Ward staff lose hours walking medicines, meals and samples between pharmacy, kitchen and wards, and in an outbreak every trip risks infection. Hospitals need a self-driving delivery robot: a closed, locked cabinet on wheels with a touchscreen for a standing nurse. It shares corridors, lifts and 750 mm doorways with patients.

The cabinet must open by itself for an entitled person whose hands are full, and stay shut to everyone else. If the power fails, staff must still be able to unlock it and roll it away. It is wiped daily with disinfectant. Spills must not reach the electrics.

| Need | Target or limit |
|---|---|
| Volume | 200 a year |
| Payload | 100 kg, at most 50 kg on one level |
| Contents | three ward boxes, 400 x 300 x 120 mm |
| Length, width, height | 1,100, 650, 1,350 mm at most |
| Turning on the spot | within a 1,100 mm circle |
| Empty mass | 150 kg at most |
| Speed | at least 1 m/s |
| Running time | 8 h a charge |
| Floors, fully laden | 1:12 ramp; 10 mm sill from rest, dry |
| Stopping | short of a person in its path, also down a mopped ramp (friction 0.3) |
| Push on the screen's top edge | 150 N, square to the glass |
| Push on the nose, 50 mm above the floor | 300 N |
| Moving doors | push with 20 N at most |
| Locked doors | 100 N at a corner opens 10 mm at most |
| Spill held, standing level | 4 litres |
| Existing charging dock | two sprung contacts, 74 and 91 mm above the floor, mid-back, 30 mm reach; 29 V, 15 A |
| Safety standard | ISO 3691-4 |
| Cost to build | 9,000 euros, tooling included |

# The design

**Loads from the brief**

1. *Weights.* I allow 120 kg for the robot, so it weighs 220 kg laden, or 2,160 N. The ramp asks 2,160 x 0.083 = 180 N, plus about 30 N of rolling drag. For a caster that strikes a sill I allow 1,600 N, six times its static 270 N, or about five times the 325 N on a rear one with the boxes behind the axle.

**Turning in a corridor, gripping on a sill**

2. *Two drive wheels in the middle, four casters at the ends.* With the axle 300 mm further back, the nose would swing 780 mm out and need a circle of 1,560 mm. With the axle in the middle, the farthest bumper corner swings 494 mm, a circle of 990 mm.

3. *Linked rockers, no springs.* Six wheels on a rigid frame fail at the sill: the front casters lift the middle by about 5 mm and the drive wheels hang. Sprung drive wheels need about 1,080 N for grip when laden, which is 92% of the empty robot's weight, so the casters would barely touch. Instead each side has two rockers. The front one carries the front caster and the drive wheel. The rear one carries the rear caster and presses on the drive carriage through two steel links. The drive wheels then carry about half of any load. A swing of 3.5 degrees gives 272 x sin 3.5° = 17 mm between front caster and drive wheel, enough for the sill.

4. *Rocker pieces.* The arms are 32 mm aluminium, turning in bronze bushes on 16 mm alloy steel pins. I estimate 50 MPa in the rear arm under the 1,600 N blow, to be confirmed by test.

**Two motors tail to tail across the base**

5. *Torque.* The ramp needs 210 N x 0.1 m / 2 = 10.5 N m a wheel. At a 10 mm sill a 75 mm caster needs 0.93 of its load as thrust: 540 x 0.93 = 500 N, or 25 N m a wheel. With the boxes behind the axle the rear pair carries about 650 N, and needs 650 x 0.93 = 600 N, or 30 N m a wheel. A 0.8 N m motor through 20:1 at 90% gives 14.4 N m rated, with 35 N m at peak.

6. *Length.* The carriages' inner faces are 316 mm apart, so each motor with gearbox, brake and encoder has 158 mm. A flat wheel drive of 149 mm fits.

7. *Wheel bearings.* The wheel's middle stands 34 mm outside the outer of two 6005 bearings, whose centres are 22 mm apart. A laden wheel puts 540 x 56 / 22 = 1,370 N on that bearing. The axle runs in the carriage and takes this load, so the gearbox only turns it.

**Weight low, cabinet above**

8. *A stepped chassis.* The 4 mm steel floor drops to 40 mm above the ground between the casters and rises to 100 mm at both ends, where the casters stand through windows. The battery lies in the well behind the motors, the drivers ahead of them. A 6 mm aluminium plate on twelve posts closes the base. Battery and drivers lift out through two openings under the cabinet's floor.

9. *Battery.* 25.6 V x 40 Ah = 1,024 Wh, which lasts 8.9 h at an estimated mean of 115 W.

10. *A steel cabinet that comes apart for washing.* The lining is 304 sheet. Its floor is a pan without holes, with a 42 mm rim, and it lifts out, as do both shelves. On its way out it rises 18 mm over the door sill's corners, so the doors' lower arms stand 63 mm above the base plate: 18 + 42 = 60 mm.

**Doors that push gently and lock firmly**

11. *Two leaves.* One wide door would sweep about half a metre into the corridor. Each of two leaves reaches 272 mm from its pivot. The pivots hide behind the front pillars, and gooseneck arms carry the leaves round the pillars' edges through 105 degrees.

12. *Drive and lock.* The front leans back 3.2 degrees, so a 2 kg leaf needs under 0.2 N m. The geared motor could give 2 N m, but its clutch slips at 0.8 N m, four times what the leaf needs: 0.8 / 0.05 = 16 N at 50 mm from the pivot, nearer than any of the leaf. A clutch of 3 N m would push with more than 20 N within about 150 mm of the pivot. A sprung bolt locks each leaf, and a card reader and a code scanner above the doors identify who may open them. A box tube welded between the arms keeps the leaf from twisting.

13. *Without power.* A key on the back draws both bolts by Bowden cables. A knob beside it frees both wheel brakes while it is held out. Its contacts open the safety circuit, so the robot can't drive with its brakes off.

**Pushes on the screen and the nose**

14. *Metal from screen plate to frame.* The plastic bezel hands the push to a screen plate. From there it passes through neck, neck plate, carrier and four pillars; the plastic covers are only clamped between. At the neck's foot, 123 N x 200 mm / 20 mm / 4 = 310 N pulls on each M4 screw.

15. *Stayed bumpers.* Six 4 mm steel stays back the switching edges. If one takes all 300 N, it sees 300 x 48 / 68 mm³ = 212 MPa at its first screw hole, against a yield of 235.

16. *Stopping.* A safety scanner in a slot in the nose watches up to 2.4 m ahead of the bumper, with shorter fields at lower speeds. A safety relay reads both wheel encoders, selects the field and can cut off drives and doors.

**Large white covers at 200 a year**

17. *Formed ABS.* Injection moulds for shells up to 0.9 m long are too dear to spread over 200 robots. The deep skins are vacuum formed in 3 mm ABS, with draft and soft corners. The flare below the top's rim would lock on a one-piece mould, so it is formed separately and bonded, with straps behind the seams.

18. *Metal without dies.* The same cost aim leads to laser-cut, bent sheet for chassis, lining and brackets, and to welded tube for the side frames. Milling and turning are kept to the drives, posts, door shafts and gears, and a few small blocks.

**Leads that move**

19. Motor leads hang in free arches between rockers and chassis. The harness rises behind the cabinet and runs forward over its roof. The screen's leads have a loop, so the top lifts 300 mm before they are unplugged. The rim edge's lead is unplugged first, at the safety relay behind the hatch.

**Making**

- Covers: vacuum formed, or cut and bent hot; routed and painted.
- Chassis, side frames, brackets: laser-cut steel and sawn tube, bent or welded, powder coated or zinc plated.
- Cabinet: laser-cut, bent 304, spot welded; pan corners TIG welded.
- Rockers, carriages, forks: milled 6061. Axles, hubs, pins: turned.
- Rear lamp lenses: printed resin.
- Bought: wheel drives, casters, battery, scanner, safety relay, computer, display, door motors, bolts, switching edges.

**Assembly**

1. Bolt drop sensors and buffers to the chassis.
2. Build each drive with its rockers on the bench, lower it in, screw down its forks and fit the casters.
3. Stand the posts, fit the switchgear and dock block, and close the base plate.
4. Lower in battery and drivers; slide on the nose; fit the scanner from below.
5. Stand the lining, close the side frames on it, lay in pan and shelves, hang the doors.
6. Fit the board tray, flanks, top plate with its equipment, and rear covers.
7. Lower the top with its screen and plug in its rim edge; fit the hatch last.

The breaker and the two fuses by it are reached behind the hatch.

**Check against the brief**

- Volume: the processes suit 200 a year.
- Payload: wheel drives sized for 100 kg; 50 kg on pan and shelves to be tested.
- Boxes: met. Shelves are 330 mm deep behind the lip, with at least 157 mm of height over it. A stop leaves the same depth in the pan, and the pan's rim 137 mm of height.
- Size: met, 959 x 580 x 1,200 mm.
- Turning: met, 990 mm.
- Mass: 120 kg estimated; to be weighed.
- Speed: met, 1 m/s. The drives could reach 1.2 m/s, but are held to 1 m/s for stopping.
- Running time: 8.9 h calculated; mean power to be measured. But 8 h take 920 Wh, 90% of a new battery, so an aged one falls short: it must be larger, or the mean power lower.
- Ramp: met, 10.5 of 14.4 N m.
- Sill: to be tested; with the load spread it needs friction of about 0.5. With all 100 kg in the front half of the cabinet it would need a run-up, so short shelves and a stop in the pan keep the boxes in the rear 330 mm. Each box's middle then lies at least 66 mm behind the axle, and presses less on the front casters than a spread load does. The rear casters carry about a fifth more, I estimate 650 N, and ask for friction of 0.93 x 650 / 1,020 = 0.6, so they are to be tested from rest too.
- Stopping: to be tested. From 1.2 m/s I estimate 2.1 m down a mopped ramp, which would leave little of the 2.4 m field after allowances. The drivers are therefore set to 1 m/s at most, still enough for the brief: the robot then stops within 2.1 / 1.2 = 1.75 m.
- Screen push: to be tested. I estimate that the front casters stay down up to 190 N.
- Nose push: 212 MPa if one stay takes it all; to be tested.
- Door push: 0.8 / 0.272 = 3 N at the free edge. On closing, the leaf's weight adds up to 0.2 N m: (0.8 + 0.2) / 0.055 = 18 N at the edge nearest the pivot. That is too near 20 N to call met before the clutch's tolerance is known; it may have to be set lower.
- Full hands: not shown. The doors open by motor, but the card reader must read a badge that is worn, not held up, or give way to one that does.
- Locked doors: up to 6 mm estimated, as the leaf hangs 78 mm below its lower arm; to be tested.
- Spill: met, 11 litres level. On the ramp a 20 mm rim would hold under 1 litre, and the rest could run to the electrics. The 42 mm rim holds 40² x 12 / 2 x 430 mm³ = 4.1 litres there.
- Wiping and spills outside: open. The hatch's vents face the electrics and need hoods, and the bezel's microphone holes a membrane. Paint, plastics and glue are to be tested with the hospital's disinfectant.
- Dock: met. The strips lie at 74 and 91 mm, 14 mm inside the bumper's face.
- ISO 3691-4: to be tested, once the risk assessment and the safety functions' performance levels are worked out.
- Cost: not costed; to be summed, with tooling, before release. Formed covers, die-free sheet metal and bought drives serve it.

Trade-offs I accept: the rear bumper leads the top's rim by only 9 mm. At 0.1 m/s the rim would follow the bumper by 0.09 s, too soon to count on a stop, so it has a switching edge of its own, 12 mm deep, and the robot reverses at 0.05 m/s. I estimate that it runs on 6 mm after a touch, 5 of them in 0.1 s of lag; to be tested. Changing a tyre or door motor means removing the top, the hatch and that flank. Not accepted, but still open: the doors have no seals, and liquid from their gaps can creep under the pan to the drivers. They need seals, or the base plate's openings a thin gasket under the pan.

design.py (build123d, millimetres) builds the pieces and their assembly, and ends with product, the parts list, where each made piece names the folder of its shop programs. Its other words: bodies: what moves as one, the first standing still; joins: how the copies of a body hold; joints: a tree, each at 0 in the pose drawn; stops: copies that meet at the end of a range; loops: pins that close a linkage; couples: gears, screws, belts and cables; rolls: how it runs on the floor; cables: drawn only; order: each copy with the way it comes from, and how far; show: about six seconds of the product at work; along: threaded on before the wire is fixed; carries: the load of its use; yearly: how many are made in a year; spec: the ratings, loads, sizes and flows of such a product; drives: what moves each axis; tools: tool points with their payload. Part 1 of 5:

FILE: design.py
"""Hospital delivery robot. The nose points to -y, its left is +x, and the origin lies on the floor between the drive wheels."""

from functools import cache
from math import acos, asin, cos, degrees, pi, radians, sin, sqrt, tan

from build123d import *


# ---- Skin
WALL, RECESS_R, GLUE = 3, 3, 0.15  # formed ABS, and the glue line on its sawn edges and free side
WALL_PLAY = 0.4  # for a formed wall that comes out thick; its screws take it up
HALF, LAND, GREY = 278, 265, 262  # half widths: white flank, floor of its scoop, grey panel
SKIRT_Z, SEAM_Z, SEAM_GAP, DECK_Z = 38, 805, 1.5, 992
LEAN, NOSE = 3.2, -462  # the front leans back from this point on the floor
FRONT_END, BACK_END, RIM_END = (600, 95), (1200, 75), (700, 110)  # bow and corner radii in plan
BACK_Y, JOINT_Y = 405.5, 314  # the back, and where the rear covers meet the sides
RIM_Y, RIM_Z, COLLAR_Z = 465, 955, 897
RIM_EDGE_T, RIM_EDGE_Z, RIM_EDGE_END_Y = 12, (956, 970), 400  # the switching edge on the top's rim, above the collar's seam
TOP_DRAFT, TOP_EDGE = 2, 26
BROW_Z, SLOPE_Y, SLOPE_R, SLOPE_FOOT = 875, -100, 235, 40
TRAY, TRAY_Y, TRAY_DEPTH, TRAY_R, MAT_T = (440, 390, 50), 205, 8, 8, 2
RING_Z, RING_D, DISC_D, DISC_CHAMFER, RING_SINK = 270, 384, 346, 1.5, 9
# Outlines on the flank: top edge's height at y = 0 and at the joint, front edge's y at the seam and at z = 550, upper and lower corner radii, arch radius
GREY_LINE = (884, 897, -48, -78, 50, 26, 260)
LAND_LINE = (892, 905, -56, -86, 56, 32, 252)
CREASE_LINE = (926, RIM_Z, -152, -178, 72, 45, 224)
SCOOP_SHIFT = (0.19, 0.13, -0.07, -0.07, 0.1, 0, -0.23)  # of the lines for each millimetre of wall, which keeps the slopes as thick as the rest
PANEL_LINE = (896, 909, -60, -90, 60, 36, 246)
SLOT_Z, SLOT_END_Y, SLOT_WALL_Y, SLOT_WALL_R = (155, 209), -205, -345, 340
APRON_Y, APRON_END_Y, APRON_Z, APRON_EDGE, APRON_DRAFT = -464, -235, 149, 14, 1.5  # draft
APRON_BOW, APRON_FLAT, APRON_CORNER, APRON_POST_AT = (600, 20), 4, 101, (226, -305)
LAMP_Z, LAMP_H, LENS_T = 109, 38, 2
BUMPER_Z, BUMPER_H, BUMPER_T, BUMPER_THREAD = 50, 24, 18, 5.5
BULGE_HALF, BULGE_Y, BULGE_Z, BULGE_EDGE = 260, 456, 225, 90
HATCH_Z, HATCH_GAP = (287, 757), 2
DOOR_HALF, DOOR_Z, DOOR_GAP, DOOR_SIDE_GAP = 230, (245, 851), 3, 4
DOOR_SAG_R, DOOR_CORNERS, DOOR_NOTCH = 1100, (50, 30), (103, 7)
VISOR_HALF, VISOR_Y, VISOR_TAIL_Y, VISOR_BACK_Y, VISOR_Z, VISOR_TAPER = 250, -405, -125, -152, 861, 7
VISOR_END, VISOR_TAIL, VISOR_EDGE, CROWN_R, CROWN_AT = (600, 60), (700, 140), 10, 2200, (-100, 980)
VISOR_GAP, VISOR_SEAL_D = 2, 3  # all round to the top cover, and the sponge cord that is squeezed into it
CAMERA_WINDOW, CAMERA_Z, CAMERA_BEVEL = (220, 38), 928, (7, 2)  # the bevel's width and depth
CARD_READER, CODE_SCANNER, READER_R, READER_X, READER_Z = (58, 42), (48, 42), 5, 174, 924
SCREEN, SCREEN_TILT, SCREEN_AT = (390, 235, 32), 35, (0, -164, 1104)
BEZEL_T, SCREEN_BACK_T, DISPLAY, DISPLAY_UP = 8, 26, (262, 160), 12
BEZEL_EDGE, DISPLAY_R, MIC_D, MIC_DOWN, MIC_PITCH = 4, 3.5, 5, 90, 30
NECK_W, NECK_Y = 192, (-110, -68)
SONAR_D, SONAR_HOLE, SONAR_PITCH = 19, 17, 24
FRONT_SONAR, SIDE_SONAR, HIGH_SONAR_Z = (189, 227), (-268, 252), 635  # x and z; y and z; the upright pair on each pillar
REAR_SONAR = (80, 124)  # x and z; the dock's receiver lies between the pairs
SEAM_LAP, SEAM_STRAP_Z, RIM_STRAP_Y, STRAP_GLUE = 11, 830, 336, 0.18  # straps behind the top's bonded seams
PANEL_SCREW_Z = (607, 826)
PANEL_BRACKET, PANEL_BRACKET_SLOT, PANEL_BRACKET_Z = (36, 40, 28), 7, (390, 600, 810)  # they hold the grey panel's rear edge from inside
REAR_LAMP, REAR_LAMP_AT = (104, 36), (177, 107)
SCANNER_Y, SCANNER_Z, SCANNER_HOLE = -389, 122, (76, 76)
CONTROL_Z, CONTROL_PANEL, CONTROL_Y = 806, (230, 56), 396
CONTROLS = {"key": (-96, 19), "brake": (-54, 19), "stop": (0, 22), "reset": (42, 19), "power": (70, 19), "port": (99, 22)}  # x and thread
CONTROL_PLAY, RELEASE_STROKE = 0.3, 8  # panel holes to IEC 60947-5-1; the brake knob's pull
VENT, VENT_ROWS, VENT_PITCH, VENT_Z = (200, 6), 7, 14, 660
HATCH_POSTS_AT, HATCH_PAD_Y = (170, (330, 715)), 387.5
DOCK_BLOCK, DOCK_Y, DOCK_STRIP, DOCK_STRIP_Z, DOCK_SCREW_X = (110, 33, 35), 425, (80, 10, 4), (74, 91), (22, 38)
STRIP_POST_D, STRIP_POST_HOLE = 7, 7.2

# ---- Base
CHASSIS_T, CHASSIS_HALF, CHASSIS_Y = 4, 252, (-448, 447)
CHASSIS_BREAK, CHASSIS_CORNER = 0.3, 5  # edges and corners of its outline, which a hand meets under the skirt
FLOOR_Z, SHELF_Z, WELL_Y = 40, 100, 213  # undersides of the chassis's well and ends, and the well's walls
BASE_Z, BASE_T = 244, 6  # the plate that closes the base
CASTER_Y, CASTER_D, CASTER_TRAIL, CASTER_HOLES = 300, 75, 28, 60
CASTER_PAD, CASTER_PAD_SCREWS, CASTER_PAD_THREAD, CASTER_WINDOW = (84, 84, 10), 48, 17, 92
POST_D, BASE_POSTS_AT = 20, ((215, 240), (100, 300))
WHEEL_D, WHEEL_W, TRACK, HUB_D, HUB_RIM, HUB_WEB, HUB_PCD, HUB_PILOT = 200, 50, 460, 164, 6, 8, 52, 30
# Each side has two rockers. The front one carries the front caster and the drive wheel; the rear one carries the rear caster, and presses on the carriage
# through a link. The body stands on the four pivots, so the drive wheels carry half of the robot, and more while the front casters climb.
ROCKER_Y, ROCKER_Z, ROCKER_SWING, ROCKER_T = (-160, 180), 78, 3.5, 32  # the pivots; the front rocker's swing
ROCKER_EYE, ROCKER_BELLY, ROCKER_TIP, ROCKER_TOP, ROCKER_SLOPE_Y = 18, 115, 134, 158, (-280, -240)  # radius round a bore; heights; where the front one rises from its tip
ROCKER_STEP, ROCKER_FILLET, ROCKER_RELIEF = 10, 10, 7
LINK_Y, LINK_L, LINK_TURN, LINK_W = 64, 46, 45, 28
PIN_D, PIN_PLAY, PIN_END, ROCKER_BUSH, ROCKER_FLOAT = 16, 0.05, 3, (20, 14, 26, 1.5), 0.2  # bush: outside, length, flange and its thickness
CARRIAGE, CARRIAGE_X, CARRIAGE_NOSE, CARRIAGE_TAIL = (136, 76, 44), 158, 56, 44  # the tail starts there, and is as thin as the rockers
FORK_L, FORK_H, FORK_CHEEK, FORK_FOOT, FORK_SCREWS = 50, 50, 8, 12, (20, 32)
ROCKER_SCREWS, ROCKER_THREAD, WELL_POST_AT = (16, 88), 14, (218, 165)
BUFFER_D, BUFFER_H, BUFFER_Y = 20, 8, (-7, 230)  # under the carriage, and under the rear rocker
BEARING, BEARING_GAP, SEAT_TIGHT = (25, 47, 12), 10, 0.01  # 6005, on k6 in H7
COVER_D, COVER_T, COVER_PCD = 72, 3, 60
GEARBOX_PILOT, GEARBOX_HOLES, GEARBOX_SHAFT, GEARBOX_RATIO, KEY = 40, 63.6, 14, 20, (5, 25)  # key to DIN 6885
AXLE_END, AXLE_NECK, AXLE_FLANGE, PILOT_L, PILOT_PLAY = 4, (31, 8), (70, 8), 6, 0.04
COVER_THREAD, GEARBOX_THREAD, DOCK_THREAD = 10, 13, 14
BATTERY, BATTERY_Y, STRAP_W, STRAP_SCREWS, STRAP_L = (260, 150, 170), 127, 32, (284, 16), 298
PAD, PAD_X, PAD_SQUEEZE = (50, 30, 6), 100, 2
BAY_W, BATTERY_BAY_L, DRIVER_BAY_L = 304, 176, 120  # openings in the base plate, under the cabinet's floor
DRIVER, DRIVER_AT = (110, 80, 36), (75, -135)
CONTACTOR, CONTACTOR_AT, BUS_BAR, BUS_BAR_AT, DIODE, DIODE_AT, EARTH_AT = (44, 44, 60), (-45, 262), (50, 24, 20), (35, 290), (44, 30, 16), (-40, 378), (60, 372)
PRECHARGE, PRECHARGE_AT = (44, 30, 20), (-42, 325)
CLIFF, CLIFF_X, CLIFF_Y = (24, 24, 14), 105, (-385, 372)
RIB_T, APRON_RIB_SCREWS, SKIRT_RIB_SCREWS, BACK_RIB_SCREW = 8, ((110, -425), (243, -300)), ((135, 414), (200, 400)), (150, 378)
SILL_RIB, SILL_SCREWS = (440, 34), ((60, -422), (150, -406))
BRACKET, BRACKET_T, BRACKET_HOLE, LOW_BRACKET_Y = (24, 30, 30), 2, 14, (-170, 182, 295)
STAY, STAY_T, STAY_HOLES, STAY_BACK = (56, 30, 60), 4, (26, 46), 0.2  # backs a bumper; its edges bear on the bowed wall
CORNER_STAY_TURN, CORNER_STAY_BACK = 48, 1.2
SCANNER_WELL = (84, 66)
FAN, FAN_Y, FAN_HOLES = (80, 25), 325, 71.5
HARNESS_AT, HEAVY_AT, HARNESS_D, CHASSIS_LEADS_AT = (122, 335), (70, 340), 36, ((20, 385), (0, -280))

# ---- Cabinet
TUBE, TUBE_WALL, FRAME_X, REAR_POST_Y, FRONT_POST_Y = 25, 2, 220, 270, 168  # the front post's face lies in the FRONT frame
RAIL_W, RAIL_T, FOOT_RAIL_Y, HEAD_RAIL_Y = 32, 6, (-290, 290), (-258, 290)
FOOT_HOLES_Y, HEAD_HOLES_Y, FRAME_SLOT = (-200, -120, 120, 200), (-130, 100, 220), 9  # the slots let the frames close on the liner
TOP_Z, TOP_T = 851, 4
LINER_T, LINER_BACK_Y, LINER_ROOF_Z, LINER_SCREW_Z, LINER_FLANGE = 1.2, 252, 826, (340, 740), 18
SHELF_T, SHELVES_Z, SHELF_Y, SHELF_LIP, SHELF_RAIL_T, SHELF_RAIL_L = 2, (445, 640), (-86, 246), 20, 3, 322
LINER_FRONT_Y, ARM_SLOT, LIGHT_BAR, LIGHT_BAR_AT = 48, 14, (12, 4, 320), (140, 560)  # in the FRONT frame
LINER_FLOOR_T, FLOOR_FRONT_Y, FLOOR_RIM, FLOOR_GAP, FLOOR_SEAL, FLOOR_STOP_X, FLOOR_WELD_GAP = 2, -395, 42, 2, (3, 10), 50, 0.2
BOX_DEPTH, BOX_STOP = 330, (390, 15, 20)  # room for a box at the pan's back; the stop's length, foot and height
RIVET_NUT, RIVET_RIM = (6, 11, 4, 9), 7  # M4 rivet nut as set: hole, length, depth to its thread, and bulge
PILLARS_AT, CARRIER_T, CARRIER_RAIL, CARRIER_Y = (170, (60, 335)), 8, 50, (-110, -55, 355)
SCREEN_PLATE = (350, 190, 3)
TRAY_T, TRAY_Z, TRAY_SCREW_Z = 2, (290, 830), (310, 690)
BOARD_T, BOARD_R, BOARD_EDGE, STANDOFF_L, STANDOFF_D, CLINCH_D = 1.6, 3, 6, 10, 4.2, 5.4
POWER_BOARD, POWER_BOARD_AT = (150, 100), (110, 420)  # x as seen from behind, z
BODY_BOARD, BODY_BOARD_AT = (170, 110), (-110, 420)
POWER_PLUGS = {"supply": (-45, -38), "computer": (-45, 38), "stop": (-20, 38), "screen": (5, 38), "router": (28, 38), "scanner": (5, -38), "body": (42, -38), "button": (52, 38)}
BODY_PLUGS = {"power": (-58, -44), "can": (-30, -44), "sonar": (-8, -44), "fan": (12, -44), "dock": (28, -44), "lamps": (52, -44),
              "left door": (-56, 44), "right door": (-28, 44), "left latch": (-2, 44), "right latch": (22, 44), "door switches": (52, 44), "door stop": (-75, 22)}
SAFETY_RELAY, SAFETY_RELAY_AT, SPEAKER, SPEAKER_AT = (67.5, 100, 70), (150, 570), (90, 60, 34), (0, 700)
BREAKER, BREAKER_AT, FUSE, FUSE_AT, CHARGE_FUSE_AT = (76, 50, 36), (0, 545), (40, 24, 26), (50, 610), (-50, 610)
COMPUTER, COMPUTER_AT, ROUTER, ROUTER_AT = (200, 140, 56), (0, 170), (100, 70, 26), (0, -10)
CAMERA, CAMERA_LENS, CAMERA_TILT = (165, 40, 30), (-383, 931), 20  # it sees the floor from 0.7 m ahead of the bumper

# ---- Doors; in the FRONT frame
PIVOT, DOOR_SWING, SHAFT_D, SHAFT_PLAY, SHAFT_Z = (255, 99), 105, 10, 0.05, (304, 813)
ARM_T, ARM_Z, ARM_HUB, ARM_R, ARM_SPOKE = 10, (322.5, 805), 24, (58, 70), 120  # the pan slides out under the lower arms
PANEL_T, PANEL_FROM, PANEL_TURN, PANEL_L, PANEL_PAST, PANEL_FLANGE, PANEL_SCREWS = 1.5, (12, 18), 10, 180, 22, 45, (30, 150)
STILE, STILE_AT, STRIKE = (60, 20, 2), 90, (20, 30)  # the box tube between the arms; the ramp that lifts the bolt, length and angle
LUG_T, LUG_Z, DOOR_BUSH = 6, (310, 770), (12, 18, 1.5)
MODULE, GEAR_TEETH, PINION_TEETH, GEAR_W, GEAR_HUB_L, GEAR_Z, BACKLASH = 1, 22, 22, 8, 8, 780, 0.08
DOOR_MOTOR_HOLES, DOOR_MOTOR_SHAFT, HIGH_BRACKET_Y = 24, 6, 212
LATCH, LATCH_AT, BOLT_D, BOLT_Z, BOLT_STROKE = (36, 24, 40), (45, -364), 8, 815, 10  # in the robot's frame
SHROUD, SHROUD_THREAD = (160, 25, 25), 11
SHROUD_BORE, SHROUD_MOUTH = 8.1, 9  # the bolts' reamed and greased guides, and their countersinks
BOLT_SLOT, DOOR_SWITCH, DOOR_SWITCH_AT = (14, 10), (12, 45), (100, -355, 826)
DOOR_STOP, DOOR_STOP_R = (12, 10), 30  # a sleeve that is set on its screw, and its distance from the pivot
GUARD_T, GUARD_L, GUARD_X, GUARD_H, GUARD_TONGUE, GUARD_SCREWS = 1.2, 44, (-28, -16, -7, 8), 22, 9, (-23, 8)


# ---------------------------------------------------------------- outlines and bodies of the skin

FRONT = Plane(origin=(0, NOSE, 0), x_dir=(1, 0, 0), z_dir=(0, sin(radians(LEAN)), cos(radians(LEAN))))  # doors, sill and front posts stand in this frame
FACE = Plane(origin=SCREEN_AT, x_dir=(1, 0, 0), z_dir=(0, -cos(radians(SCREEN_TILT)), sin(radians(SCREEN_TILT))))  # the screen's glass
REAR = Plane(origin=(0, 0, 0), x_dir=(-1, 0, 0), z_dir=(0, 1, 0))  # seen from behind
ON_FLOOR = (Align.CENTER, Align.CENTER, Align.MIN)
SIDES = (1, -1)
UP, DOWN, BACK, AHEAD = (0, 0, 1), (0, 0, -1), (0, 1, 0), (0, -1, 0)
CLEAR = {3: 3.4, 4: 4.5, 5: 5.5, 6: 6.6, 8: 9}
PITCH = {3: 0.5, 4: 0.7, 5: 0.8, 6: 1, 8: 1.25}
INSERT = (5, 6)  # hole and length of the M4 heat-set insert
HATCH_POINTS = [(s * HATCH_POSTS_AT[0], z) for s in SIDES for z in HATCH_POSTS_AT[1]]


def aim(at, way):
    """A place whose z points that way."""
    return Plane(origin=at, z_dir=way).location


def both(*points):
    return [(s * x, *rest) for s in SIDES for x, *rest in points]


def four(*points):
    return [(s * x, e * y) for x, y in points for s in SIDES for e in SIDES]


def grid(across, along):
    return four((across / 2, along / 2))


def holes(places, d, depth=None):
    with Locations(*places):
        Hole(d / 2, depth)


def blind_threads(places, d, depth):
    holes(places, d, depth)
    holes(places, d - PITCH[d], depth + 3 * PITCH[d])


def level(z):
    return Plane.XY.offset(z)


def nose_at(z):
    return NOSE + z * tan(radians(LEAN))


def sag(radius, x):
    return radius - sqrt(radius**2 - x**2)


def keep_box(x=(-400, 400), y=(-600, 600), z=(0, 1300), mode=Mode.INTERSECT):
    with Locations((x[0], y[0], z[0])):
        Box(x[1] - x[0], y[1] - y[0], z[1] - z[0], align=Align.MIN, mode=mode)


def plan(half, nose, tail, inset=0, front=FRONT_END, back=BACK_END, at=Plane.XY, splay=0):
    """Outline from above: straight sides, bowed ends, round corners; splay widens the nose."""
    with BuildSketch(at) as outline:
        with BuildLine():
            corners = []
            for way, tip, half, (bow, corner) in ((-1, nose + inset, half + splay - inset, front), (1, tail - inset, half - inset, back)):
                bow, corner = bow - inset, corner - inset
                x = (half - corner) * bow / (bow - corner)
                touch = tip - way * sag(bow, x)
                side = tip - way * (corner + sag(bow - corner, half - corner))
                ThreePointArc((-x, touch), (0, tip), (x, touch))
                for s in SIDES:
                    RadiusArc((s * x, touch), (s * half, side), s * way * corner)
                corners.append((half, side))
            for s in SIDES:
                Line(*[(s * x, y) for x, y in corners])
        make_face()
    return outline.sketch


def flank_outline(line, x):
    """The field behind the white pillar and above the wheel arch, in the plane at x."""
    top, top_rear, front, front_low, upper_r, lower_r, arch = line
    rise, slant = (top_rear - top) / JOINT_Y, (front - front_low) / (SEAM_Z - 550)
    corner_z = (top + rise * (front - slant * SEAM_Z)) / (1 - rise * slant)
    reach = arch * sqrt(0.5)  # the arch runs out to the skirt at 45 degrees
    with BuildSketch(Plane.YZ.offset(x)) as outline:
        Polygon((front + slant * (corner_z - SEAM_Z), corner_z), (front + slant * (RING_Z - SEAM_Z), RING_Z), (0, RING_Z), (reach, RING_Z - reach),
                (2 * reach - RING_Z + 20, 20), (520, 20), (520, top + rise * 520), align=None)
        with Locations((0, RING_Z)):
            Circle(arch, mode=Mode.SUBTRACT)
        ahead = outline.vertices().filter_by(lambda v: v.X < 0).sort_by(Axis.Y)
        fillet(ahead[-1], upper_r)
        fillet(outline.vertices().filter_by(lambda v: v.X < 0).sort_by(Axis.Y)[0], lower_r)
    return outline.sketch


def recess(floor, rise, t, corner=RECESS_R):
    """What is pressed into a skin: a round or oblong floor on z = 0, sides at 45 degrees, and a soft corner between."""
    with BuildPart() as hollow:
        for z, grow in ((-t, 0.41 * t), (rise - t, 0.41 * t + rise)):
            with BuildSketch(level(z)):
                RectangleRounded(floor[0] + 2 * grow, floor[1] + 2 * grow, floor[2] + grow) if isinstance(floor, tuple) else Circle(floor / 2 + grow)
        loft(ruled=True)
        fillet(hollow.edges().group_by(Axis.Z)[0], corner + t)
    return hollow.part


@cache
def scoop(t):
    """The hollow in the left flank in which the grey panel lies."""
    with BuildPart() as body:
        lines = ([size + t * shift for size, shift in zip(line, SCOOP_SHIFT)] for line in (LAND_LINE, CREASE_LINE))
        loft([flank_outline(line, x - t) for line, x in zip(lines, (LAND, HALF + 0.5))], ruled=True)
    return body.part


@cache
def front_body(t):
    """The leaning prism of doors, pillars and flanks, in the FRONT frame; t is the depth under the outside."""
    with BuildPart() as body:
        extrude(plan(HALF, 0, 1000, t), 950)
    return body.part


@cache
def side_body(t):
    with BuildPart() as body:
        add(FRONT.location * front_body(t))
        keep_box(x=(150, 300), y=(-480, JOINT_Y + 60), z=(24, SEAM_Z + 40))
        add(scoop(t), mode=Mode.SUBTRACT)
        add(aim((HALF - RING_SINK, 0, RING_Z), (1, 0, 0)) * recess(RING_D + 3, RING_SINK + 2, t), mode=Mode.SUBTRACT)
    return body.part


def top_half(z):
    return HALF - (z - SEAM_Z) * tan(radians(TOP_DRAFT))


def top_walls(t):
    with BuildPart() as body:
        loft([plan(top_half(z), nose_at(z), RIM_Y - (z - RIM_Z) * tan(radians(TOP_DRAFT)), t, back=RIM_END, at=level(z)) for z in (SEAM_Z - 30, DECK_Z + 10)], ruled=True)
    return body.part


@cache
def top_body(t):
    """Deck, slope and brow, with a round edge all about and a shallow tray for a tub."""
    radius = SLOPE_R - t
    foot = SLOPE_Y - sqrt(radius**2 - (BROW_Z - t - DECK_Z + SLOPE_R) ** 2)
    with BuildPart() as body:
        with BuildSketch(Plane.YZ) as profile:
            with BuildLine():
                Polyline((foot, BROW_Z - t), (-500, BROW_Z - t), (-500, 700), (550, 700), (550, DECK_Z - t), (SLOPE_Y, DECK_Z - t))
                RadiusArc((SLOPE_Y, DECK_Z - t), (foot, BROW_Z - t), -radius)
            make_face()
            fillet(profile.vertices().sort_by_distance((foot, BROW_Z - t, 0))[0], SLOPE_FOOT + t)
        extrude(amount=300, both=True)
        add(top_walls(t), mode=Mode.INTERSECT)
        fillet(body.edges().filter_by(lambda e: e.bounding_box().min.Z > BROW_Z - 10 and e.bounding_box().size.Y > 1), TOP_EDGE - t)
        add(Pos(0, TRAY_Y, DECK_Z - TRAY_DEPTH) * recess(TRAY, TRAY_DEPTH + 1, t, TRAY_R), mode=Mode.SUBTRACT)
    return body.part


@cache
def trim_body(t):
    with BuildPart() as body:
        add(top_walls(t))
        add(Pos(0.3, 0) * scoop(t), mode=Mode.SUBTRACT)  # slides over the grey panel
    return body.part


def collar_plan(z, half, t):
    start, f = BACK_Y + WALL, (z - COLLAR_Z) / (RIM_Z - COLLAR_Z)
    ends = (RIM_END[0] + (BACK_END[0] - RIM_END[0]) * (1 - f), BACK_END[1] + WALL + (RIM_END[1] - BACK_END[1] - WALL) * f)
    ends = (ends[0], ends[1] - 0.45 * t * min(0.5 + f, 1))  # keeps the wall even in the corners
    return plan(half, 0, start + (RIM_Y - start) * f - 0.38 * t, t, back=ends, at=level(z), splay=4.5)  # draft


@cache
def collar_body(t):
    """The flare from the grey back up to the rim."""
    rows = ((COLLAR_Z - 12, LAND), (LAND_LINE[1], LAND), (RIM_Z - 17, top_half(RIM_Z - 17)), (RIM_Z + 12, top_half(RIM_Z + 12)))
    with BuildPart() as body:
        loft([collar_plan(z, half, t) for z, half in rows], ruled=True)
    return body.part


@cache
def rim_strap_body(t):
    """Lies in the collar below the rim's seam, and in the top cover above it."""
    depth = WALL + GLUE + t
    below = [collar_plan(z, top_half(z), depth + more) for z, more in ((RIM_Z - 25, 0), (RIM_Z, 3 * GLUE))]
    above = [plan(top_half(z), 0, RIM_Y - (z - RIM_Z) * tan(radians(TOP_DRAFT)), depth, back=RIM_END, at=level(z), splay=4.5) for z in (RIM_Z + 3 + 0.4 * t, RIM_Z + 20)]
    with BuildPart() as body:
        loft(below + above, ruled=True)
    return body.part


@cache
def back_body(t):
    with BuildPart() as body:
        extrude(plan(GREY, 0, BACK_Y, t), 950)
    return body.part


@cache
def rear_top_body(t):
    """The back, with a flat sunk panel for the buttons."""
    with BuildPart() as body:
        add(back_body(t))
        add(REAR.location * Pos(0, CONTROL_Z, CONTROL_Y) * recess((*CONTROL_PANEL, 14), 12, t), mode=Mode.SUBTRACT)
    return body.part


@cache
def hatch_body(t):
    """The back, with flat dimples for the hatch's screws."""
    with BuildPart() as body:
        add(back_body(t))
        with Locations(*[aim((x, HATCH_PAD_Y, z), BACK) for x, z in HATCH_POINTS]):
            add(recess(18, 14, t), mode=Mode.SUBTRACT)
    return body.part


@cache
def screen_body(t):
    """The screen's back, in the FACE frame."""
    with BuildPart() as body:
        for depth in (0, BEZEL_T + SCREEN_BACK_T - t):
            inset = t + (depth - BEZEL_T) * tan(radians(6))
            with BuildSketch(level(-depth)):
                RectangleRounded(SCREEN[0] - 2 * inset, SCREEN[1] - 2 * inset, SCREEN[2] - inset)
        loft(ruled=True)
        fillet(body.edges().group_by(Axis.Z)[0], 12 - t)
    return body.part


def bulge_plan(inset=0, z=0):
    return plan(BULGE_HALF, 0, BULGE_Y, inset, front=RIM_END, back=RIM_END, at=level(z))


@cache
def skirt_body(t):
    with BuildPart() as body:
        extrude(bulge_plan(t), BULGE_Z - t)
        fillet(body.edges().group_by(Axis.Z)[-1], BULGE_EDGE - t)
        add(back_body(t))
    return body.part


def apron_line(out=0, end_y=APRON_END_Y, turn=90 - APRON_DRAFT):
    """The apron's left half in plan, from the middle round the corner, moved out by so much."""
    with BuildLine() as line:
        bow = JernArc((0, APRON_Y - out), (1, 0), APRON_BOW[0] + out, APRON_BOW[1])
        flat = PolarLine(bow @ 1, APRON_FLAT, APRON_BOW[1])
        corner = JernArc(flat @ 1, flat % 1, APRON_CORNER + out, turn - APRON_BOW[1])
        if end_y:
            PolarLine(corner @ 1, (end_y - (corner @ 1).Y) / sin(radians(turn)), turn)
    return line.wire()


def apron_plan(out=0, end_y=APRON_END_Y, z=0):
    half = apron_line(out, end_y)
    end = half.vertices().sort_by(Axis.Y)[-1]
    with BuildSketch(level(z)) as outline:
        with BuildLine():
            add(half)
            mirror(half, Plane.YZ)
            Line((end.X, end.Y), (-end.X, end.Y))
        make_face()
    return outline.sketch


@cache
def apron_body(t):
    with BuildPart() as body:
        extrude(apron_plan(-t, APRON_END_Y + 20), 200, dir=(0, 0, 1))
        split(bisect_by=Plane((0, APRON_Y, APRON_Z - t), z_dir=(0, -sin(radians(APRON_DRAFT)), cos(radians(APRON_DRAFT)))), keep=Keep.BOTTOM)
        fillet(body.edges().filter_by(lambda e: e.bounding_box().min.Z > 100 and e.center().Y < APRON_END_Y), APRON_EDGE - t)
    return body.part


def visor_plan(z, inset=0):
    rise = z - VISOR_Z
    return plan(VISOR_HALF - rise * tan(radians(VISOR_TAPER)), VISOR_Y + rise * tan(radians(LEAN)), VISOR_TAIL_Y - rise / 20, inset, VISOR_END, VISOR_TAIL, level(z))


@cache
def visor_body(t):
    with BuildPart() as body:
        loft([visor_plan(z, t) for z in (VISOR_Z - 20, DECK_Z)], ruled=True)
        with Locations((0, CROWN_AT[0], CROWN_AT[1] - CROWN_R)):
            Sphere(CROWN_R - t, rotation=(0, 90, 0), mode=Mode.INTERSECT)
        fillet(body.edges().filter_by(lambda e: e.bounding_box().min.Z > VISOR_Z + 40), VISOR_EDGE - t)
    return body.part


def bow_frame(nose, bow, x, z, lean=0):
    """A frame on a front that is bowed so, at x and z; its z points out."""
    turn = degrees(asin(x / bow))
    return Location((0, nose, z), (-lean, 0, 0)) * Location((x, sag(bow, x), 0), (0, 0, turn)) * Rot(90, 0, 0)


def visor_frame(x, z):
    return bow_frame(VISOR_Y + (z - VISOR_Z) * tan(radians(LEAN)), VISOR_END[0], x, z, LEAN)


def door_outline(grow=0, side=DOOR_HALF):
    """Both doors as seen from ahead, in the FRONT frame."""
    low, high = DOOR_Z[0] - grow, DOOR_Z[1] + grow
    rise = sag(DOOR_SAG_R + grow, side)
    with BuildSketch(Plane.XZ) as outline:
        with BuildLine():
            Polyline((side, low + rise), (side, high), (-side, high), (-side, low + rise))
            ThreePointArc((-side, low + rise), (0, low), (side, low + rise))
        make_face()
        fillet(outline.vertices().group_by(Axis.Y)[0], DOOR_CORNERS[0] + grow)
        fillet(outline.vertices().group_by(Axis.Y)[-1], DOOR_CORNERS[1] + grow)
    return outline.sketch


def hollow(body):
    add(body(0))
    add(body(WALL), mode=Mode.SUBTRACT)


def draped(outline):
    """A sheet that is cut to this outline, as seen from ahead, and bent to the bow of the front."""
    with BuildPart() as solid:
        add(front_body(0))
        extrude(outline, 100, both=True, mode=Mode.INTERSECT)
    with BuildPart() as sheet:
        for face in solid.faces().filter_by(GeomType.CYLINDER).filter_by(lambda f: f.normal_at().Y < -0.5):
            thicken(face, -WALL)
    return sheet.part


def mirrored(part):
    with BuildPart() as other:
        mirror(part, Plane.YZ)
    return other.part


# ---------------------------------------------------------------- covers

PILLAR_X = DOOR_HALF + DOOR_SIDE_GAP
RING_X = HALF - RING_SINK  # floor of the ring's seat
RING_T, RING_GROOVE, RING_LAP = 8, (364, 10, 4), 8
SIDE_SONARS = [(SIDE_SONAR[0] + s * SONAR_PITCH / 2, SIDE_SONAR[1]) for s in SIDES] + [(SIDE_SONAR[0], HIGH_SONAR_Z + s * SONAR_PITCH / 2) for s in SIDES]
REAR_SONARS = [Rot(0, 0, 180) * bow_frame(-BULGE_Y, RIM_END[0], side * REAR_SONAR[0] + s * SONAR_PITCH / 2, REAR_SONAR[1]) for side in SIDES for s in SIDES]
DOCK_RECEIVER = aim((0, BULGE_Y, REAR_SONAR[1]), BACK)
FRONT_SONARS = [bow_frame(0, FRONT_END[0], side * (FRONT_SONAR[0] + s * SONAR_PITCH / 2), FRONT_SONAR[1]) for side in SIDES for s in SIDES]
DISC_POINTS = [(y, RING_Z + z) for y, z in grid(170, 170)]
RING_LEAD, RING_LEAD_D = (0, RING_Z + RING_GROOVE[0] / 2), 6
PILLAR_POINTS = both(*[(PILLARS_AT[0], y) for y in PILLARS_AT[1]])
NECK_SCREWS_X, NECK_SCREW_Y, NECK_LEAD_D, NECK_PAD = (-75, -35, 35, 75), -88, 25, (-23, 14)  # the bushes pass a plug of 18 x 12
NECK_PAD_MIDDLE = sum(NECK_PAD) / 2
BEZEL_POINTS = grid(330, 170)
FRONT_BUMPER_SCREWS = [bow_frame(APRON_Y, APRON_BOW[0], x, BUMPER_Z) for x in (-180, 0, 180)]
REAR_BUMPER_SCREWS = [Rot(0, 0, 180) * bow_frame(-BULGE_Y, RIM_END[0], x, BUMPER_Z) for x in (-165, -100, 100, 165)]
STAYED_SCREWS, WALL_SCREWS = FRONT_BUMPER_SCREWS[::2] + REAR_BUMPER_SCREWS[1:3], FRONT_BUMPER_SCREWS[1:2] + REAR_BUMPER_SCREWS[::3]
BUMPER_LEADS = bow_frame(APRON_Y, APRON_BOW[0], -40, BUMPER_Z), Rot(0, 0, 180) * bow_frame(-BULGE_Y, RIM_END[0], 40, BUMPER_Z)
RIM_LEAD = aim((0, RIM_Y, RIM_Z + 6), BACK)
LAMP_WINDOW = (50, 6, 22, (0.52, 0.9))  # saw's diameter, how deep it dips, window's height, and its ends along the apron's half
APRON_POST_POINTS = both(APRON_POST_AT)
VISOR_FOOT_POINTS = both((110, -379), (236, -290))


def side_outline():
    """What the router leaves of a side shell."""
    with BuildSketch(Plane.YZ) as outline:
        Polygon((-480, SLOT_Z[1]), (APRON_END_Y + 1, SLOT_Z[1]), (APRON_END_Y + 1, SKIRT_Z), (300, SKIRT_Z), (300, SEAM_Z), (-480, SEAM_Z), align=None)
        add(Plane.YZ.to_local_coords(flank_outline(GREY_LINE, 0)), mode=Mode.SUBTRACT)
        with Locations((SLOT_END_Y - 50, sum(SLOT_Z) / 2)):
            SlotOverall(100, SLOT_Z[1] - SLOT_Z[0], mode=Mode.SUBTRACT)
    return outline.sketch


@cache
def make_left_side():
    with BuildPart() as shell:
        hollow(side_body)
        extrude(side_outline(), 300, dir=(1, 0, 0), mode=Mode.INTERSECT)
        keep_box(x=(PILLAR_X, 300))
        for points, d in ((SIDE_SONARS, SONAR_HOLE), (DISC_POINTS, CLEAR[4]), ([RING_LEAD], RING_LEAD_D)):
            holes([aim((HALF, y, z), (1, 0, 0)) for y, z in points], d, 20)
    return shell.part


def make_right_side():
    return mirrored(make_left_side())


def make_grey_panel():
    with BuildPart() as panel:
        extrude(flank_outline(PANEL_LINE, -WALL / 2), WALL, dir=(1, 0, 0))
        keep_box(y=(-200, JOINT_Y), z=(SKIRT_Z, 1000))
        holes([aim((0, 0, z), (1, 0, 0)) for z in PANEL_SCREW_Z], CLEAR[4])
    return panel.part


def make_light_ring():
    middle, width, depth = RING_GROOVE
    with BuildPart() as ring:
        with BuildSketch():
            Circle(RING_D / 2)
            Circle(DISC_D / 2 - RING_LAP, mode=Mode.SUBTRACT)
        extrude(amount=RING_T)
        with BuildSketch():  # room for the lamps
            Circle((middle + width) / 2)
            Circle((middle - width) / 2, mode=Mode.SUBTRACT)
        extrude(amount=depth, mode=Mode.SUBTRACT)
    return ring.part


def make_disc():
    with BuildPart() as disc:
        Cylinder(DISC_D / 2, WALL, align=ON_FLOOR)
        chamfer(disc.edges().group_by(Axis.Z)[-1], DISC_CHAMFER)
    return disc.part


def boss(d, length, bore):
    with BuildPart() as part:
        Cylinder(d / 2, length, align=ON_FLOOR)
        Hole(bore / 2)
    return part.part


DISC_BOSS, PANEL_BOSS, BEZEL_BOSS = (20, RING_T, INSERT[0]), (20, GREY - WALL - FRAME_X - TUBE, CLEAR[4]), (20, SCREEN_BACK_T - WALL - SCREEN_PLATE[2], INSERT[0])


def make_disc_boss():
    return boss(*DISC_BOSS)


def make_panel_boss():
    return boss(*PANEL_BOSS)


def make_bezel_boss():
    return boss(*BEZEL_BOSS)


SEAM_STEPS, SEAM_ENDS = [k / 60 for k in range(61)], [(1, 0, 0), (-1, 0, 0)]


@cache
def visor_seam():
    """Points round the visor's left half where the top cover's underside lies one gap from it: beside its wall ahead, and over its crown behind."""
    with BuildPart() as room:
        add(visor_body(-VISOR_GAP))
        keep_box(x=(0, 400))
    outside = Shell(room.faces().filter_by(lambda f: f.center().X > 1))
    seam, = Wire.combine(top_body(WALL).shell().intersect(outside).edges(), tol=0.01)
    points = seam.positions(SEAM_STEPS)
    return points if points[0].Y < points[-1].Y else points[::-1]


def visor_opening():
    with BuildSketch(level(VISOR_Z)) as outline:
        with BuildLine():
            Spline([(p.X, p.Y) for p in visor_seam()], tangents=SEAM_ENDS)
            mirror(about=Plane.YZ)
        make_face()
    return outline.sketch


def make_visor_seal():
    """Bonded to the top cover's edge"""
    with BuildLine():
        path = Spline([(p + visor_body(0).shell().closest_points(p)[0]) / 2 for p in visor_seam()], tangents=SEAM_ENDS)
    with BuildPart() as cord:
        for t in SEAM_STEPS:
            with BuildSketch(Plane(path @ t, (path % t).cross(Vector(UP)), path % t)):
                Circle(VISOR_SEAL_D / 2)
        loft()
        mirror(about=Plane.YZ)
    return cord.part


def door_gap_outline():
    return door_outline(DOOR_GAP - 1, PILLAR_X)


def make_top_cover():
    with BuildPart() as cover:
        hollow(top_body)
        keep_box(z=(SEAM_Z + SEAM_GAP, 1000))
        with BuildPart(mode=Mode.SUBTRACT):
            extrude(flank_outline(CREASE_LINE, -300), 600, dir=(1, 0, 0))
            keep_box(z=(700, RIM_Z))
        extrude(Pos(0, -300) * door_gap_outline(), 150, dir=AHEAD, mode=Mode.SUBTRACT)
        extrude(visor_opening(), 150, dir=UP, mode=Mode.SUBTRACT)
        holes([(x, y, DECK_Z) for x, y in PILLAR_POINTS], CLEAR[4], 20)
        holes([(x, NECK_SCREW_Y, DECK_Z) for x in NECK_SCREWS_X], CLEAR[4], 20)
        holes([(0, NECK_SCREW_Y, DECK_Z)], NECK_LEAD_D, 20)
        holes([RIM_LEAD], CLEAR[4], 10)
    return cover.part


def make_mat():
    with BuildPart() as mat:
        with BuildSketch():
            RectangleRounded(TRAY[0] - TRAY_R, TRAY[1] - TRAY_R, TRAY[2] - TRAY_R / 2)
        extrude(amount=MAT_T)
        holes([(x, y - TRAY_Y) for x, y in PILLAR_POINTS], 9)
    return mat.part


def trim_outline():
    with BuildSketch(Plane.YZ) as outline:
        add(Plane.YZ.to_local_coords(flank_outline(CREASE_LINE, 0)))
        add(Plane.YZ.to_local_coords(flank_outline(GREY_LINE, 0)), mode=Mode.SUBTRACT)
        with Locations((JOINT_Y, SEAM_Z + SEAM_GAP)):
            Rectangle(600, 200, align=(Align.MAX, Align.MIN), mode=Mode.INTERSECT)
    return outline.sketch


@cache
def make_left_trim():
    # The undercut band below the top cover's crease is a skin of its own, bonded on flush
    with BuildPart() as trim:
        hollow(trim_body)
        extrude(trim_outline(), 300, dir=(1, 0, 0), mode=Mode.INTERSECT)
    return trim.part


def make_right_trim():
    return mirrored(make_left_trim())


def make_collar():
    # The undercut flare below the rim is a skin of its own, bonded on flush
    with BuildPart() as collar:
        hollow(collar_body)
        keep_box(y=(JOINT_Y + GLUE, 500), z=(COLLAR_Z, RIM_Z - GLUE))
    return collar.part


def make_seam_strap():
    """Laps the seam between top cover and trim from inside"""
    top, top_rear, front, front_low, upper_r, *rest = CREASE_LINE
    with BuildPart() as strap:
        for lap, mode in ((SEAM_LAP, Mode.ADD), (-SEAM_LAP, Mode.SUBTRACT)):
            line = (top + lap, top_rear + lap, front - lap, front_low - lap, upper_r + lap, *rest)
            extrude(flank_outline(line, -WALL / 2), WALL, dir=(1, 0, 0), mode=mode)
        keep_box(y=(-300, JOINT_Y - 4), z=(SEAM_STRAP_Z, 1000))
    return strap.part


def make_rim_strap():
    """Laps the seam between top cover and collar from inside"""
    with BuildPart() as strap:
        hollow(rim_strap_body)
        keep_box(y=(RIM_STRAP_Y, 500), z=(RIM_Z - SEAM_LAP - 3, RIM_Z + SEAM_LAP))
        holes([RIM_LEAD], CLEAR[4], 10)
    return strap.part


def make_rear_top():
    with BuildPart() as cover:
        hollow(rear_top_body)
        keep_box(y=(JOINT_Y + 0.2, 500), z=(HATCH_Z[1] + HATCH_GAP, COLLAR_Z - 0.5))
        for x, d in CONTROLS.values():
            holes([aim((x, CONTROL_Y, CONTROL_Z), BACK)], d + CONTROL_PLAY, 10)
    return cover.part


def vent_outline():
    with BuildSketch(REAR.offset(380)) as vents:
        with Locations((0, VENT_Z)):
            with GridLocations(0, VENT_PITCH, 1, VENT_ROWS):
                SlotOverall(*VENT)
    return vents.sketch


def make_hatch():
    with BuildPart() as cover:
        hollow(hatch_body)
        keep_box(y=(JOINT_Y + HATCH_GAP, 500), z=HATCH_Z)
        extrude(vent_outline(), 40, dir=BACK, mode=Mode.SUBTRACT)
        holes([aim((x, HATCH_PAD_Y, z), BACK) for x, z in HATCH_POINTS], CLEAR[4], 10)
    return cover.part


def rear_lamp_outline(side, grow=0):
    with BuildSketch(REAR.offset(380)) as window:
        with Locations((-side * REAR_LAMP_AT[0], REAR_LAMP_AT[1])):
            RectangleRounded(REAR_LAMP[0] + 2 * grow, REAR_LAMP[1] + 2 * grow, 14 + grow)
    return window.sketch


def dock_outline():
    with BuildSketch(REAR.offset(380)) as window:
        with Locations((0, SHELF_Z - DOCK_BLOCK[2] / 2)):
            RectangleRounded(DOCK_BLOCK[0] + 2, DOCK_BLOCK[2] + 2, 5)
    return window.sketch


def make_rear_skirt():
    with BuildPart() as cover:
        hollow(skirt_body)
        keep_box(y=(JOINT_Y + 0.2, 500), z=(SKIRT_Z, HATCH_Z[0] - HATCH_GAP))
        for window in (rear_lamp_outline(1), rear_lamp_outline(-1), dock_outline()):
            extrude(window, 100, dir=BACK, mode=Mode.SUBTRACT)
        holes(REAR_BUMPER_SCREWS + [BUMPER_LEADS[1]], CLEAR[4], 10)
        holes(REAR_SONARS + [DOCK_RECEIVER], SONAR_HOLE, 10)
    return cover.part


def make_rear_lens():
    with BuildPart() as lens:
        for outer, inner, grow in ((0, WALL, -0.4), (WALL, WALL + 2, 4)):  # the face in the window, and the flange behind the wall
            with BuildPart():
                extrude(bulge_plan(outer), 200)
                extrude(bulge_plan(inner), 200, mode=Mode.SUBTRACT)
                extrude(rear_lamp_outline(1, grow), 100, dir=BACK, mode=Mode.INTERSECT)
    return lens.part


def make_skirt_rib():
    with BuildPart() as rib:
        extrude(bulge_plan(WALL), RIB_T)
        keep_box(x=(-112, 112))
        extrude(bulge_plan(14), RIB_T)  # set back behind the lamps
        extrude(bulge_plan(44), RIB_T, mode=Mode.SUBTRACT)
        keep_box(y=(375, 500))
        holes(SKIRT_RIB_HOLES, INSERT[0])
    return rib.part


def make_back_rib():
    with BuildPart() as rib:
        extrude(plan(GREY, 0, BACK_Y, WALL + 1.25 * GLUE), RIB_T)
        extrude(plan(GREY, 0, BACK_Y, WALL + 30), RIB_T, mode=Mode.SUBTRACT)
        keep_box(y=(JOINT_Y + 6, 500))
        holes(both(BACK_RIB_SCREW), CLEAR[4])
    return rib.part


def lamp_saw_path():
    saw, dip, _, ends = LAMP_WINDOW
    return apron_line(saw / 2 - dip).trim(*ends)


def apron_top(y):
    return APRON_Z + (y - APRON_Y) * tan(radians(APRON_DRAFT))


def apron_cuts():
    """The slot's wall and the scanner, as seen from above."""
    with BuildSketch(level(APRON_Z - 10)) as cuts:
        with Locations((0, SLOT_WALL_Y + SLOT_WALL_R)):
            Circle(SLOT_WALL_R)
        with Locations((0, SCANNER_Y)):
            RectangleRounded(*SCANNER_HOLE, 6)
    return cuts.sketch


def make_apron():
    saw, _, height, _ = LAMP_WINDOW
    with BuildPart() as cover:
        hollow(apron_body)
        keep_box(y=(-500, APRON_END_Y), z=(SKIRT_Z, 200))
        extrude(apron_cuts(), 30, dir=UP, mode=Mode.SUBTRACT)
        with BuildSketch(level(LAMP_Z)):  # windows behind the lens
            SlotArc(lamp_saw_path(), saw)
            mirror(about=Plane.YZ)
        extrude(amount=height / 2, both=True, mode=Mode.SUBTRACT)
        holes(FRONT_BUMPER_SCREWS + [BUMPER_LEADS[0]], CLEAR[4], 10)
        holes([(x, y, apron_top(y)) for x, y in APRON_POST_POINTS], CLEAR[4], 10)
    return cover.part


def make_front_lens():
    with BuildPart() as lens:
        extrude(apron_plan(LENS_T, APRON_END_Y + 5), LAMP_H, dir=UP)
        extrude(apron_plan(0, APRON_END_Y + 10), LAMP_H, dir=UP, mode=Mode.SUBTRACT)
        keep_box(y=(-500, APRON_END_Y))
    return lens.part


def make_apron_rib():
    with BuildPart() as rib:
        extrude(apron_plan(-WALL, APRON_END_Y - 3), RIB_T, dir=UP)
        for x in ((150, 300), (-300, -150)):  # set back behind the lamps
            keep_box(x=x, y=(-500, -252), mode=Mode.SUBTRACT)
        extrude(apron_plan(-14, APRON_END_Y - 10), RIB_T, dir=UP)
        extrude(apron_plan(-43), RIB_T, dir=UP, mode=Mode.SUBTRACT)
        holes(APRON_RIB_HOLES, INSERT[0])
    return rib.part


SLOT_WALL_TURN, SLOT_WALL_H = 53, 62


def rolled_strip(radius, t, turn, height):
    """Bowed about an upright axis behind it; the middle of its outer face lies on the origin."""
    with BuildPart() as strip:
        with BuildSketch():
            with BuildLine():
                CenterArc((0, radius), radius - t / 2, 270 - turn, 2 * turn)
            trace(line_width=t)
        extrude(amount=height / 2, both=True)
    return strip.part


def make_slot_wall():
    return rolled_strip(SLOT_WALL_R, WALL, SLOT_WALL_TURN, SLOT_WALL_H)


def make_slot_roof():
    with BuildPart() as roof:
        extrude(plan(HALF, nose_at(SLOT_Z[1] + WALL), 500, WALL + 0.05), WALL)
        with Locations((0, SLOT_WALL_Y + SLOT_WALL_R)):
            Hole(SLOT_WALL_R - WALL)
        keep_box(y=(-500, -222))
    return roof.part

def sill_outline():
    """In the FRONT frame; the lower edge rises at the ends, so that it lies level in the robot."""
    x, z = PILLAR_X - GLUE, SLOT_Z[1]
    with BuildSketch(Plane.XZ) as outline:
        with BuildLine():
            Polyline((x, z + 3), (x, 296), (-x, 296), (-x, z + 3))
            ThreePointArc((-x, z + 3), (0, z), (x, z + 3))
        make_face()
        add(Plane.XZ.to_local_coords(door_outline(DOOR_GAP, DOOR_HALF + DOOR_GAP)), mode=Mode.SUBTRACT)
    return outline.sketch


def make_sill():
    with BuildPart() as sill:
        add(draped(sill_outline()))
        holes(FRONT_SONARS, SONAR_HOLE, 10)
    return sill.part


def make_sill_rib():
    """Bonded behind the sill's top edge and screwed under the base plate"""
    with BuildPart() as rib:
        extrude(plan(HALF, nose_at(BASE_Z), 500, WALL), RIB_T)
        extrude(plan(HALF, nose_at(BASE_Z), 500, WALL + SILL_RIB[1]), RIB_T, mode=Mode.SUBTRACT)
        keep_box(x=(-SILL_RIB[0] / 2, SILL_RIB[0] / 2), y=(-500, 0))
        holes(both(*SILL_SCREWS), INSERT[0])
    return rib.part


def leaf_outline():
    """The left door, with the finger notch in its top edge."""
    reach, drop = DOOR_NOTCH
    with BuildSketch(Plane.XZ) as outline:
        add(Plane.XZ.to_local_coords(door_outline()))
        Polygon((-300, 0), (DOOR_GAP / 2, 0), (DOOR_GAP / 2, DOOR_Z[1] - drop), (reach - drop, DOOR_Z[1] - drop), (reach + drop, DOOR_Z[1] + drop), (-300, DOOR_Z[1] + drop), align=None, mode=Mode.SUBTRACT)
    return outline.sketch


@cache
def make_left_door():
    return draped(leaf_outline())


def make_right_door():
    return mirrored(make_left_door())


# Each reader has a glue line all round it in its window
VISOR_WINDOWS = [(x, (width + 2 * GLUE, height + 2 * GLUE)) for x, (width, height) in ((-READER_X, CARD_READER), (READER_X, CODE_SCANNER))]
WINDOW_R = READER_R + GLUE
PANE_T, PANE_TURN, PANE_H = 2, 11.5, 42


def camera_outline():
    with BuildSketch(Plane.XZ.offset(350)) as window:
        with Locations((0, CAMERA_Z)):
            SlotOverall(*CAMERA_WINDOW)
    return window.sketch


def camera_dish():
    """The bevel round the camera's window, which follows the visor's bow."""
    (length, height), (width, depth) = CAMERA_WINDOW, CAMERA_BEVEL
    ends = [visor_frame(s * (length - height) / 2, CAMERA_Z) for s in SIDES]
    bow = Axis(visor_frame(0, CAMERA_Z).position + Plane(visor_frame(0, CAMERA_Z)).z_dir * -VISOR_END[0], FRONT.z_dir)
    flank = [(height / 2 - width / 4, -1.25 * depth), (height / 2 + 1.5 * width, depth / 2)]
    with BuildPart() as dish:
        with BuildSketch(Plane(ends[1] * Rot(0, 90, 90))):
            Polygon(*flank, *[(-u, v) for u, v in flank[::-1]], align=None)
        revolve(axis=bow, revolution_arc=2 * degrees(asin((length - height) / 2 / VISOR_END[0])))
        with Locations(*[end * Pos(0, 0, flank[0][1]) for end in ends]):
            Cone(flank[0][0], flank[1][0], flank[1][1] - flank[0][1], align=ON_FLOOR)
    return dish.part


def make_visor():
    with BuildPart() as visor:
        hollow(visor_body)
        keep_box(y=(-500, VISOR_BACK_Y), z=(VISOR_Z + GLUE, 1000))
        extrude(camera_outline(), 80, dir=AHEAD, mode=Mode.SUBTRACT)
        add(camera_dish(), mode=Mode.SUBTRACT)
        for x, window in VISOR_WINDOWS:
            with BuildSketch(Plane(visor_frame(x, READER_Z))):
                RectangleRounded(*window, WINDOW_R)
            extrude(amount=10, both=True, mode=Mode.SUBTRACT)
    return visor.part


def make_camera_pane():
    return rolled_strip(VISOR_END[0] - WALL, PANE_T, PANE_TURN, PANE_H)


def make_visor_foot():
    height = VISOR_Z - TOP_Z - TOP_T
    with BuildPart() as foot:
        extrude(visor_plan(VISOR_Z), height, dir=DOWN)
        extrude(visor_plan(VISOR_Z, 23), height, dir=DOWN, mode=Mode.SUBTRACT)
        keep_box(y=(-500, -190))
        holes([(x, y, VISOR_Z) for x, y in VISOR_FOOT_POINTS], INSERT[0], 10)
    return foot.part


MIC_POINTS = [(k * MIC_PITCH, -MIC_DOWN) for k in range(-4, 5) if k]
HOME_D = 14


def make_bezel():
    with BuildPart() as bezel:
        with BuildSketch():
            RectangleRounded(*SCREEN)
        extrude(amount=-BEZEL_T)
        fillet(bezel.edges().group_by(Axis.Z)[-1], BEZEL_EDGE)
        with BuildSketch():
            with Locations((0, DISPLAY_UP)):
                RectangleRounded(*DISPLAY, DISPLAY_R)
        extrude(amount=-BEZEL_T, mode=Mode.SUBTRACT)
        holes(MIC_POINTS, MIC_D)
        holes([(0, -MIC_DOWN)], HOME_D)
    return bezel.part


def make_screen_back():
    floor = -BEZEL_T - SCREEN_BACK_T
    with BuildPart() as back:
        hollow(screen_body)
        keep_box(z=(floor - 1, -BEZEL_T - GLUE))
        holes([(x, y, floor) for x, y in BEZEL_POINTS + [(x, NECK_PAD_MIDDLE) for x in NECK_SCREWS_X]], CLEAR[4], 5)
        holes([(0, NECK_PAD_MIDDLE, floor)], NECK_LEAD_D, 5)
    return back.part


NECK_HEAD = FACE.location * Pos(0, NECK_PAD_MIDDLE, -BEZEL_T - SCREEN_BACK_T)
NECK_FOOT = Location((0, NECK_SCREW_Y, DECK_Z), (180, 0, 0))


def neck_profile(wall=0, pad=0):
    """Upright, then bent forward to the screen's back."""
    low, high = (FACE.from_local_coords((0, y, -BEZEL_T - SCREEN_BACK_T - pad)) for y in NECK_PAD)
    slope = tan(radians(SCREEN_TILT))
    z0, z1 = (FACE.from_local_coords((0, y, -BEZEL_T - SCREEN_BACK_T)).Z + s * wall for y, s in zip(NECK_PAD, SIDES))
    front, back = NECK_Y[0] + wall, NECK_Y[1] - wall
    with BuildSketch(Plane.YZ) as profile:
        Polygon((front, DECK_Z + pad), (back, DECK_Z + pad), (back, z1), (high.Y + (z1 - high.Z) * slope, z1), (low.Y + (z0 - low.Z) * slope, z0), (front, z0), align=None)
        fillet(profile.vertices().sort_by_distance((back, z1, 0))[0], 42 - wall)
        fillet(profile.vertices().sort_by_distance((front, z0, 0))[0], 12 + wall)
    return profile.sketch


CHEEK_T, CHEEK_EDGE = 8, 6
NECK_HOLLOW = (3, 6)  # wall and pads


def make_neck():
    with BuildPart() as neck:
        extrude(neck_profile(), NECK_W / 2 - CHEEK_T, both=True)
        extrude(neck_profile(*NECK_HOLLOW), NECK_W, both=True, mode=Mode.SUBTRACT)
        for end in (NECK_HEAD, NECK_FOOT):
            holes([end * Pos(x, 0) for x in NECK_SCREWS_X], 4, NECK_HOLLOW[1] + 0.1)
            holes([end], NECK_LEAD_D, NECK_HOLLOW[1] + 0.5)
            with Locations(end * Pos(0, 0, -NECK_HOLLOW[1] - 0.5) * Rot(180, 0, 0)):  # the drill's point
                Cone(NECK_LEAD_D / 2, 0, 0.3 * NECK_LEAD_D, align=ON_FLOOR, mode=Mode.SUBTRACT)
    return neck.part


def cheek_edges():
    """The neck's front and back, without the two ends that are screwed on."""
    ends = [Plane(end) for end in (NECK_HEAD, NECK_FOOT)]
    return [e for e in neck_profile().edges() if all(abs(end.to_local_coords(e @ 0.5).Z) > 0.01 for end in ends)]


@cache
def make_left_cheek():
    with BuildPart() as cheek:
        extrude(neck_profile(), CHEEK_T, dir=(1, 0, 0))
        fillet([cheek.edges().sort_by_distance(e @ 0.5 + Vector(CHEEK_T, 0, 0))[0] for e in cheek_edges()], CHEEK_EDGE)
    return cheek.part


def make_right_cheek():
    return mirrored(make_left_cheek())




def neck_holes(y):
    holes([(x, y) for x in NECK_SCREWS_X], CLEAR[4])
    holes([(0, y)], NECK_LEAD_D + 4)


def make_screen_plate():
    with BuildPart() as plate:
        with BuildSketch():
            RectangleRounded(*SCREEN_PLATE[:2], 10)
        extrude(amount=SCREEN_PLATE[2])
        neck_holes(NECK_PAD_MIDDLE)
        holes(BEZEL_POINTS, CLEAR[4])
    return plate.part


def make_neck_plate():
    """Fills the step from the deck down to the tray's floor."""
    with BuildPart() as plate:
        with BuildSketch():
            RectangleRounded(180, 40, 4)
        extrude(amount=TRAY_DEPTH)
        neck_holes(0)
    return plate.part


def make_screen_carrier():
    front, bar, back = CARRIER_Y
    outer, inner = (PILLARS_AT[0] + s * CARRIER_RAIL / 2 for s in SIDES)
    with BuildPart() as plate:
        with BuildSketch() as outline:
            Polygon((-outer, front), (outer, front), (outer, back), (inner, back), (inner, bar), (-inner, bar), (-inner, back), (-outer, back), align=None)
            fillet(outline.vertices(), 15)
        extrude(amount=CARRIER_T)
        neck_holes(NECK_SCREW_Y)
        holes(PILLAR_POINTS, CLEAR[4])
    return plate.part


# ---------------------------------------------------------------- base and drives

WELL_Z, ENDS_Z, DECK_TOP = FLOOR_Z + CHASSIS_T, SHELF_Z + CHASSIS_T, BASE_Z + BASE_T  # upper faces
AXLE_Z, ROCKER_X = WHEEL_D / 2, CARRIAGE_X + ROCKER_T / 2
CARRIAGE_TOP, CASTER_SEAT = AXLE_Z + CARRIAGE[1] / 2, SHELF_Z + CASTER_PAD[2]
CASTER_POINTS, BASE_POST_POINTS, WELL_POST_POINTS = four((ROCKER_X, CASTER_Y)), four(*BASE_POSTS_AT), four(WELL_POST_AT)
CASTER_BOLTS, CASTER_PAD_POINTS = grid(CASTER_HOLES, CASTER_HOLES), [(0, s * CASTER_PAD_SCREWS / 2) for s in SIDES]
FORK_POINTS_AT = both(*[(ROCKER_X, y) for y in ROCKER_Y])
FORK_POINTS = [(x + dx, y + dy) for x, y in FORK_POINTS_AT for dx, dy in grid(*FORK_SCREWS)]
ROCKER_POINTS = both(*[(ROCKER_X + x, y) for x, y in grid(*ROCKER_SCREWS)])
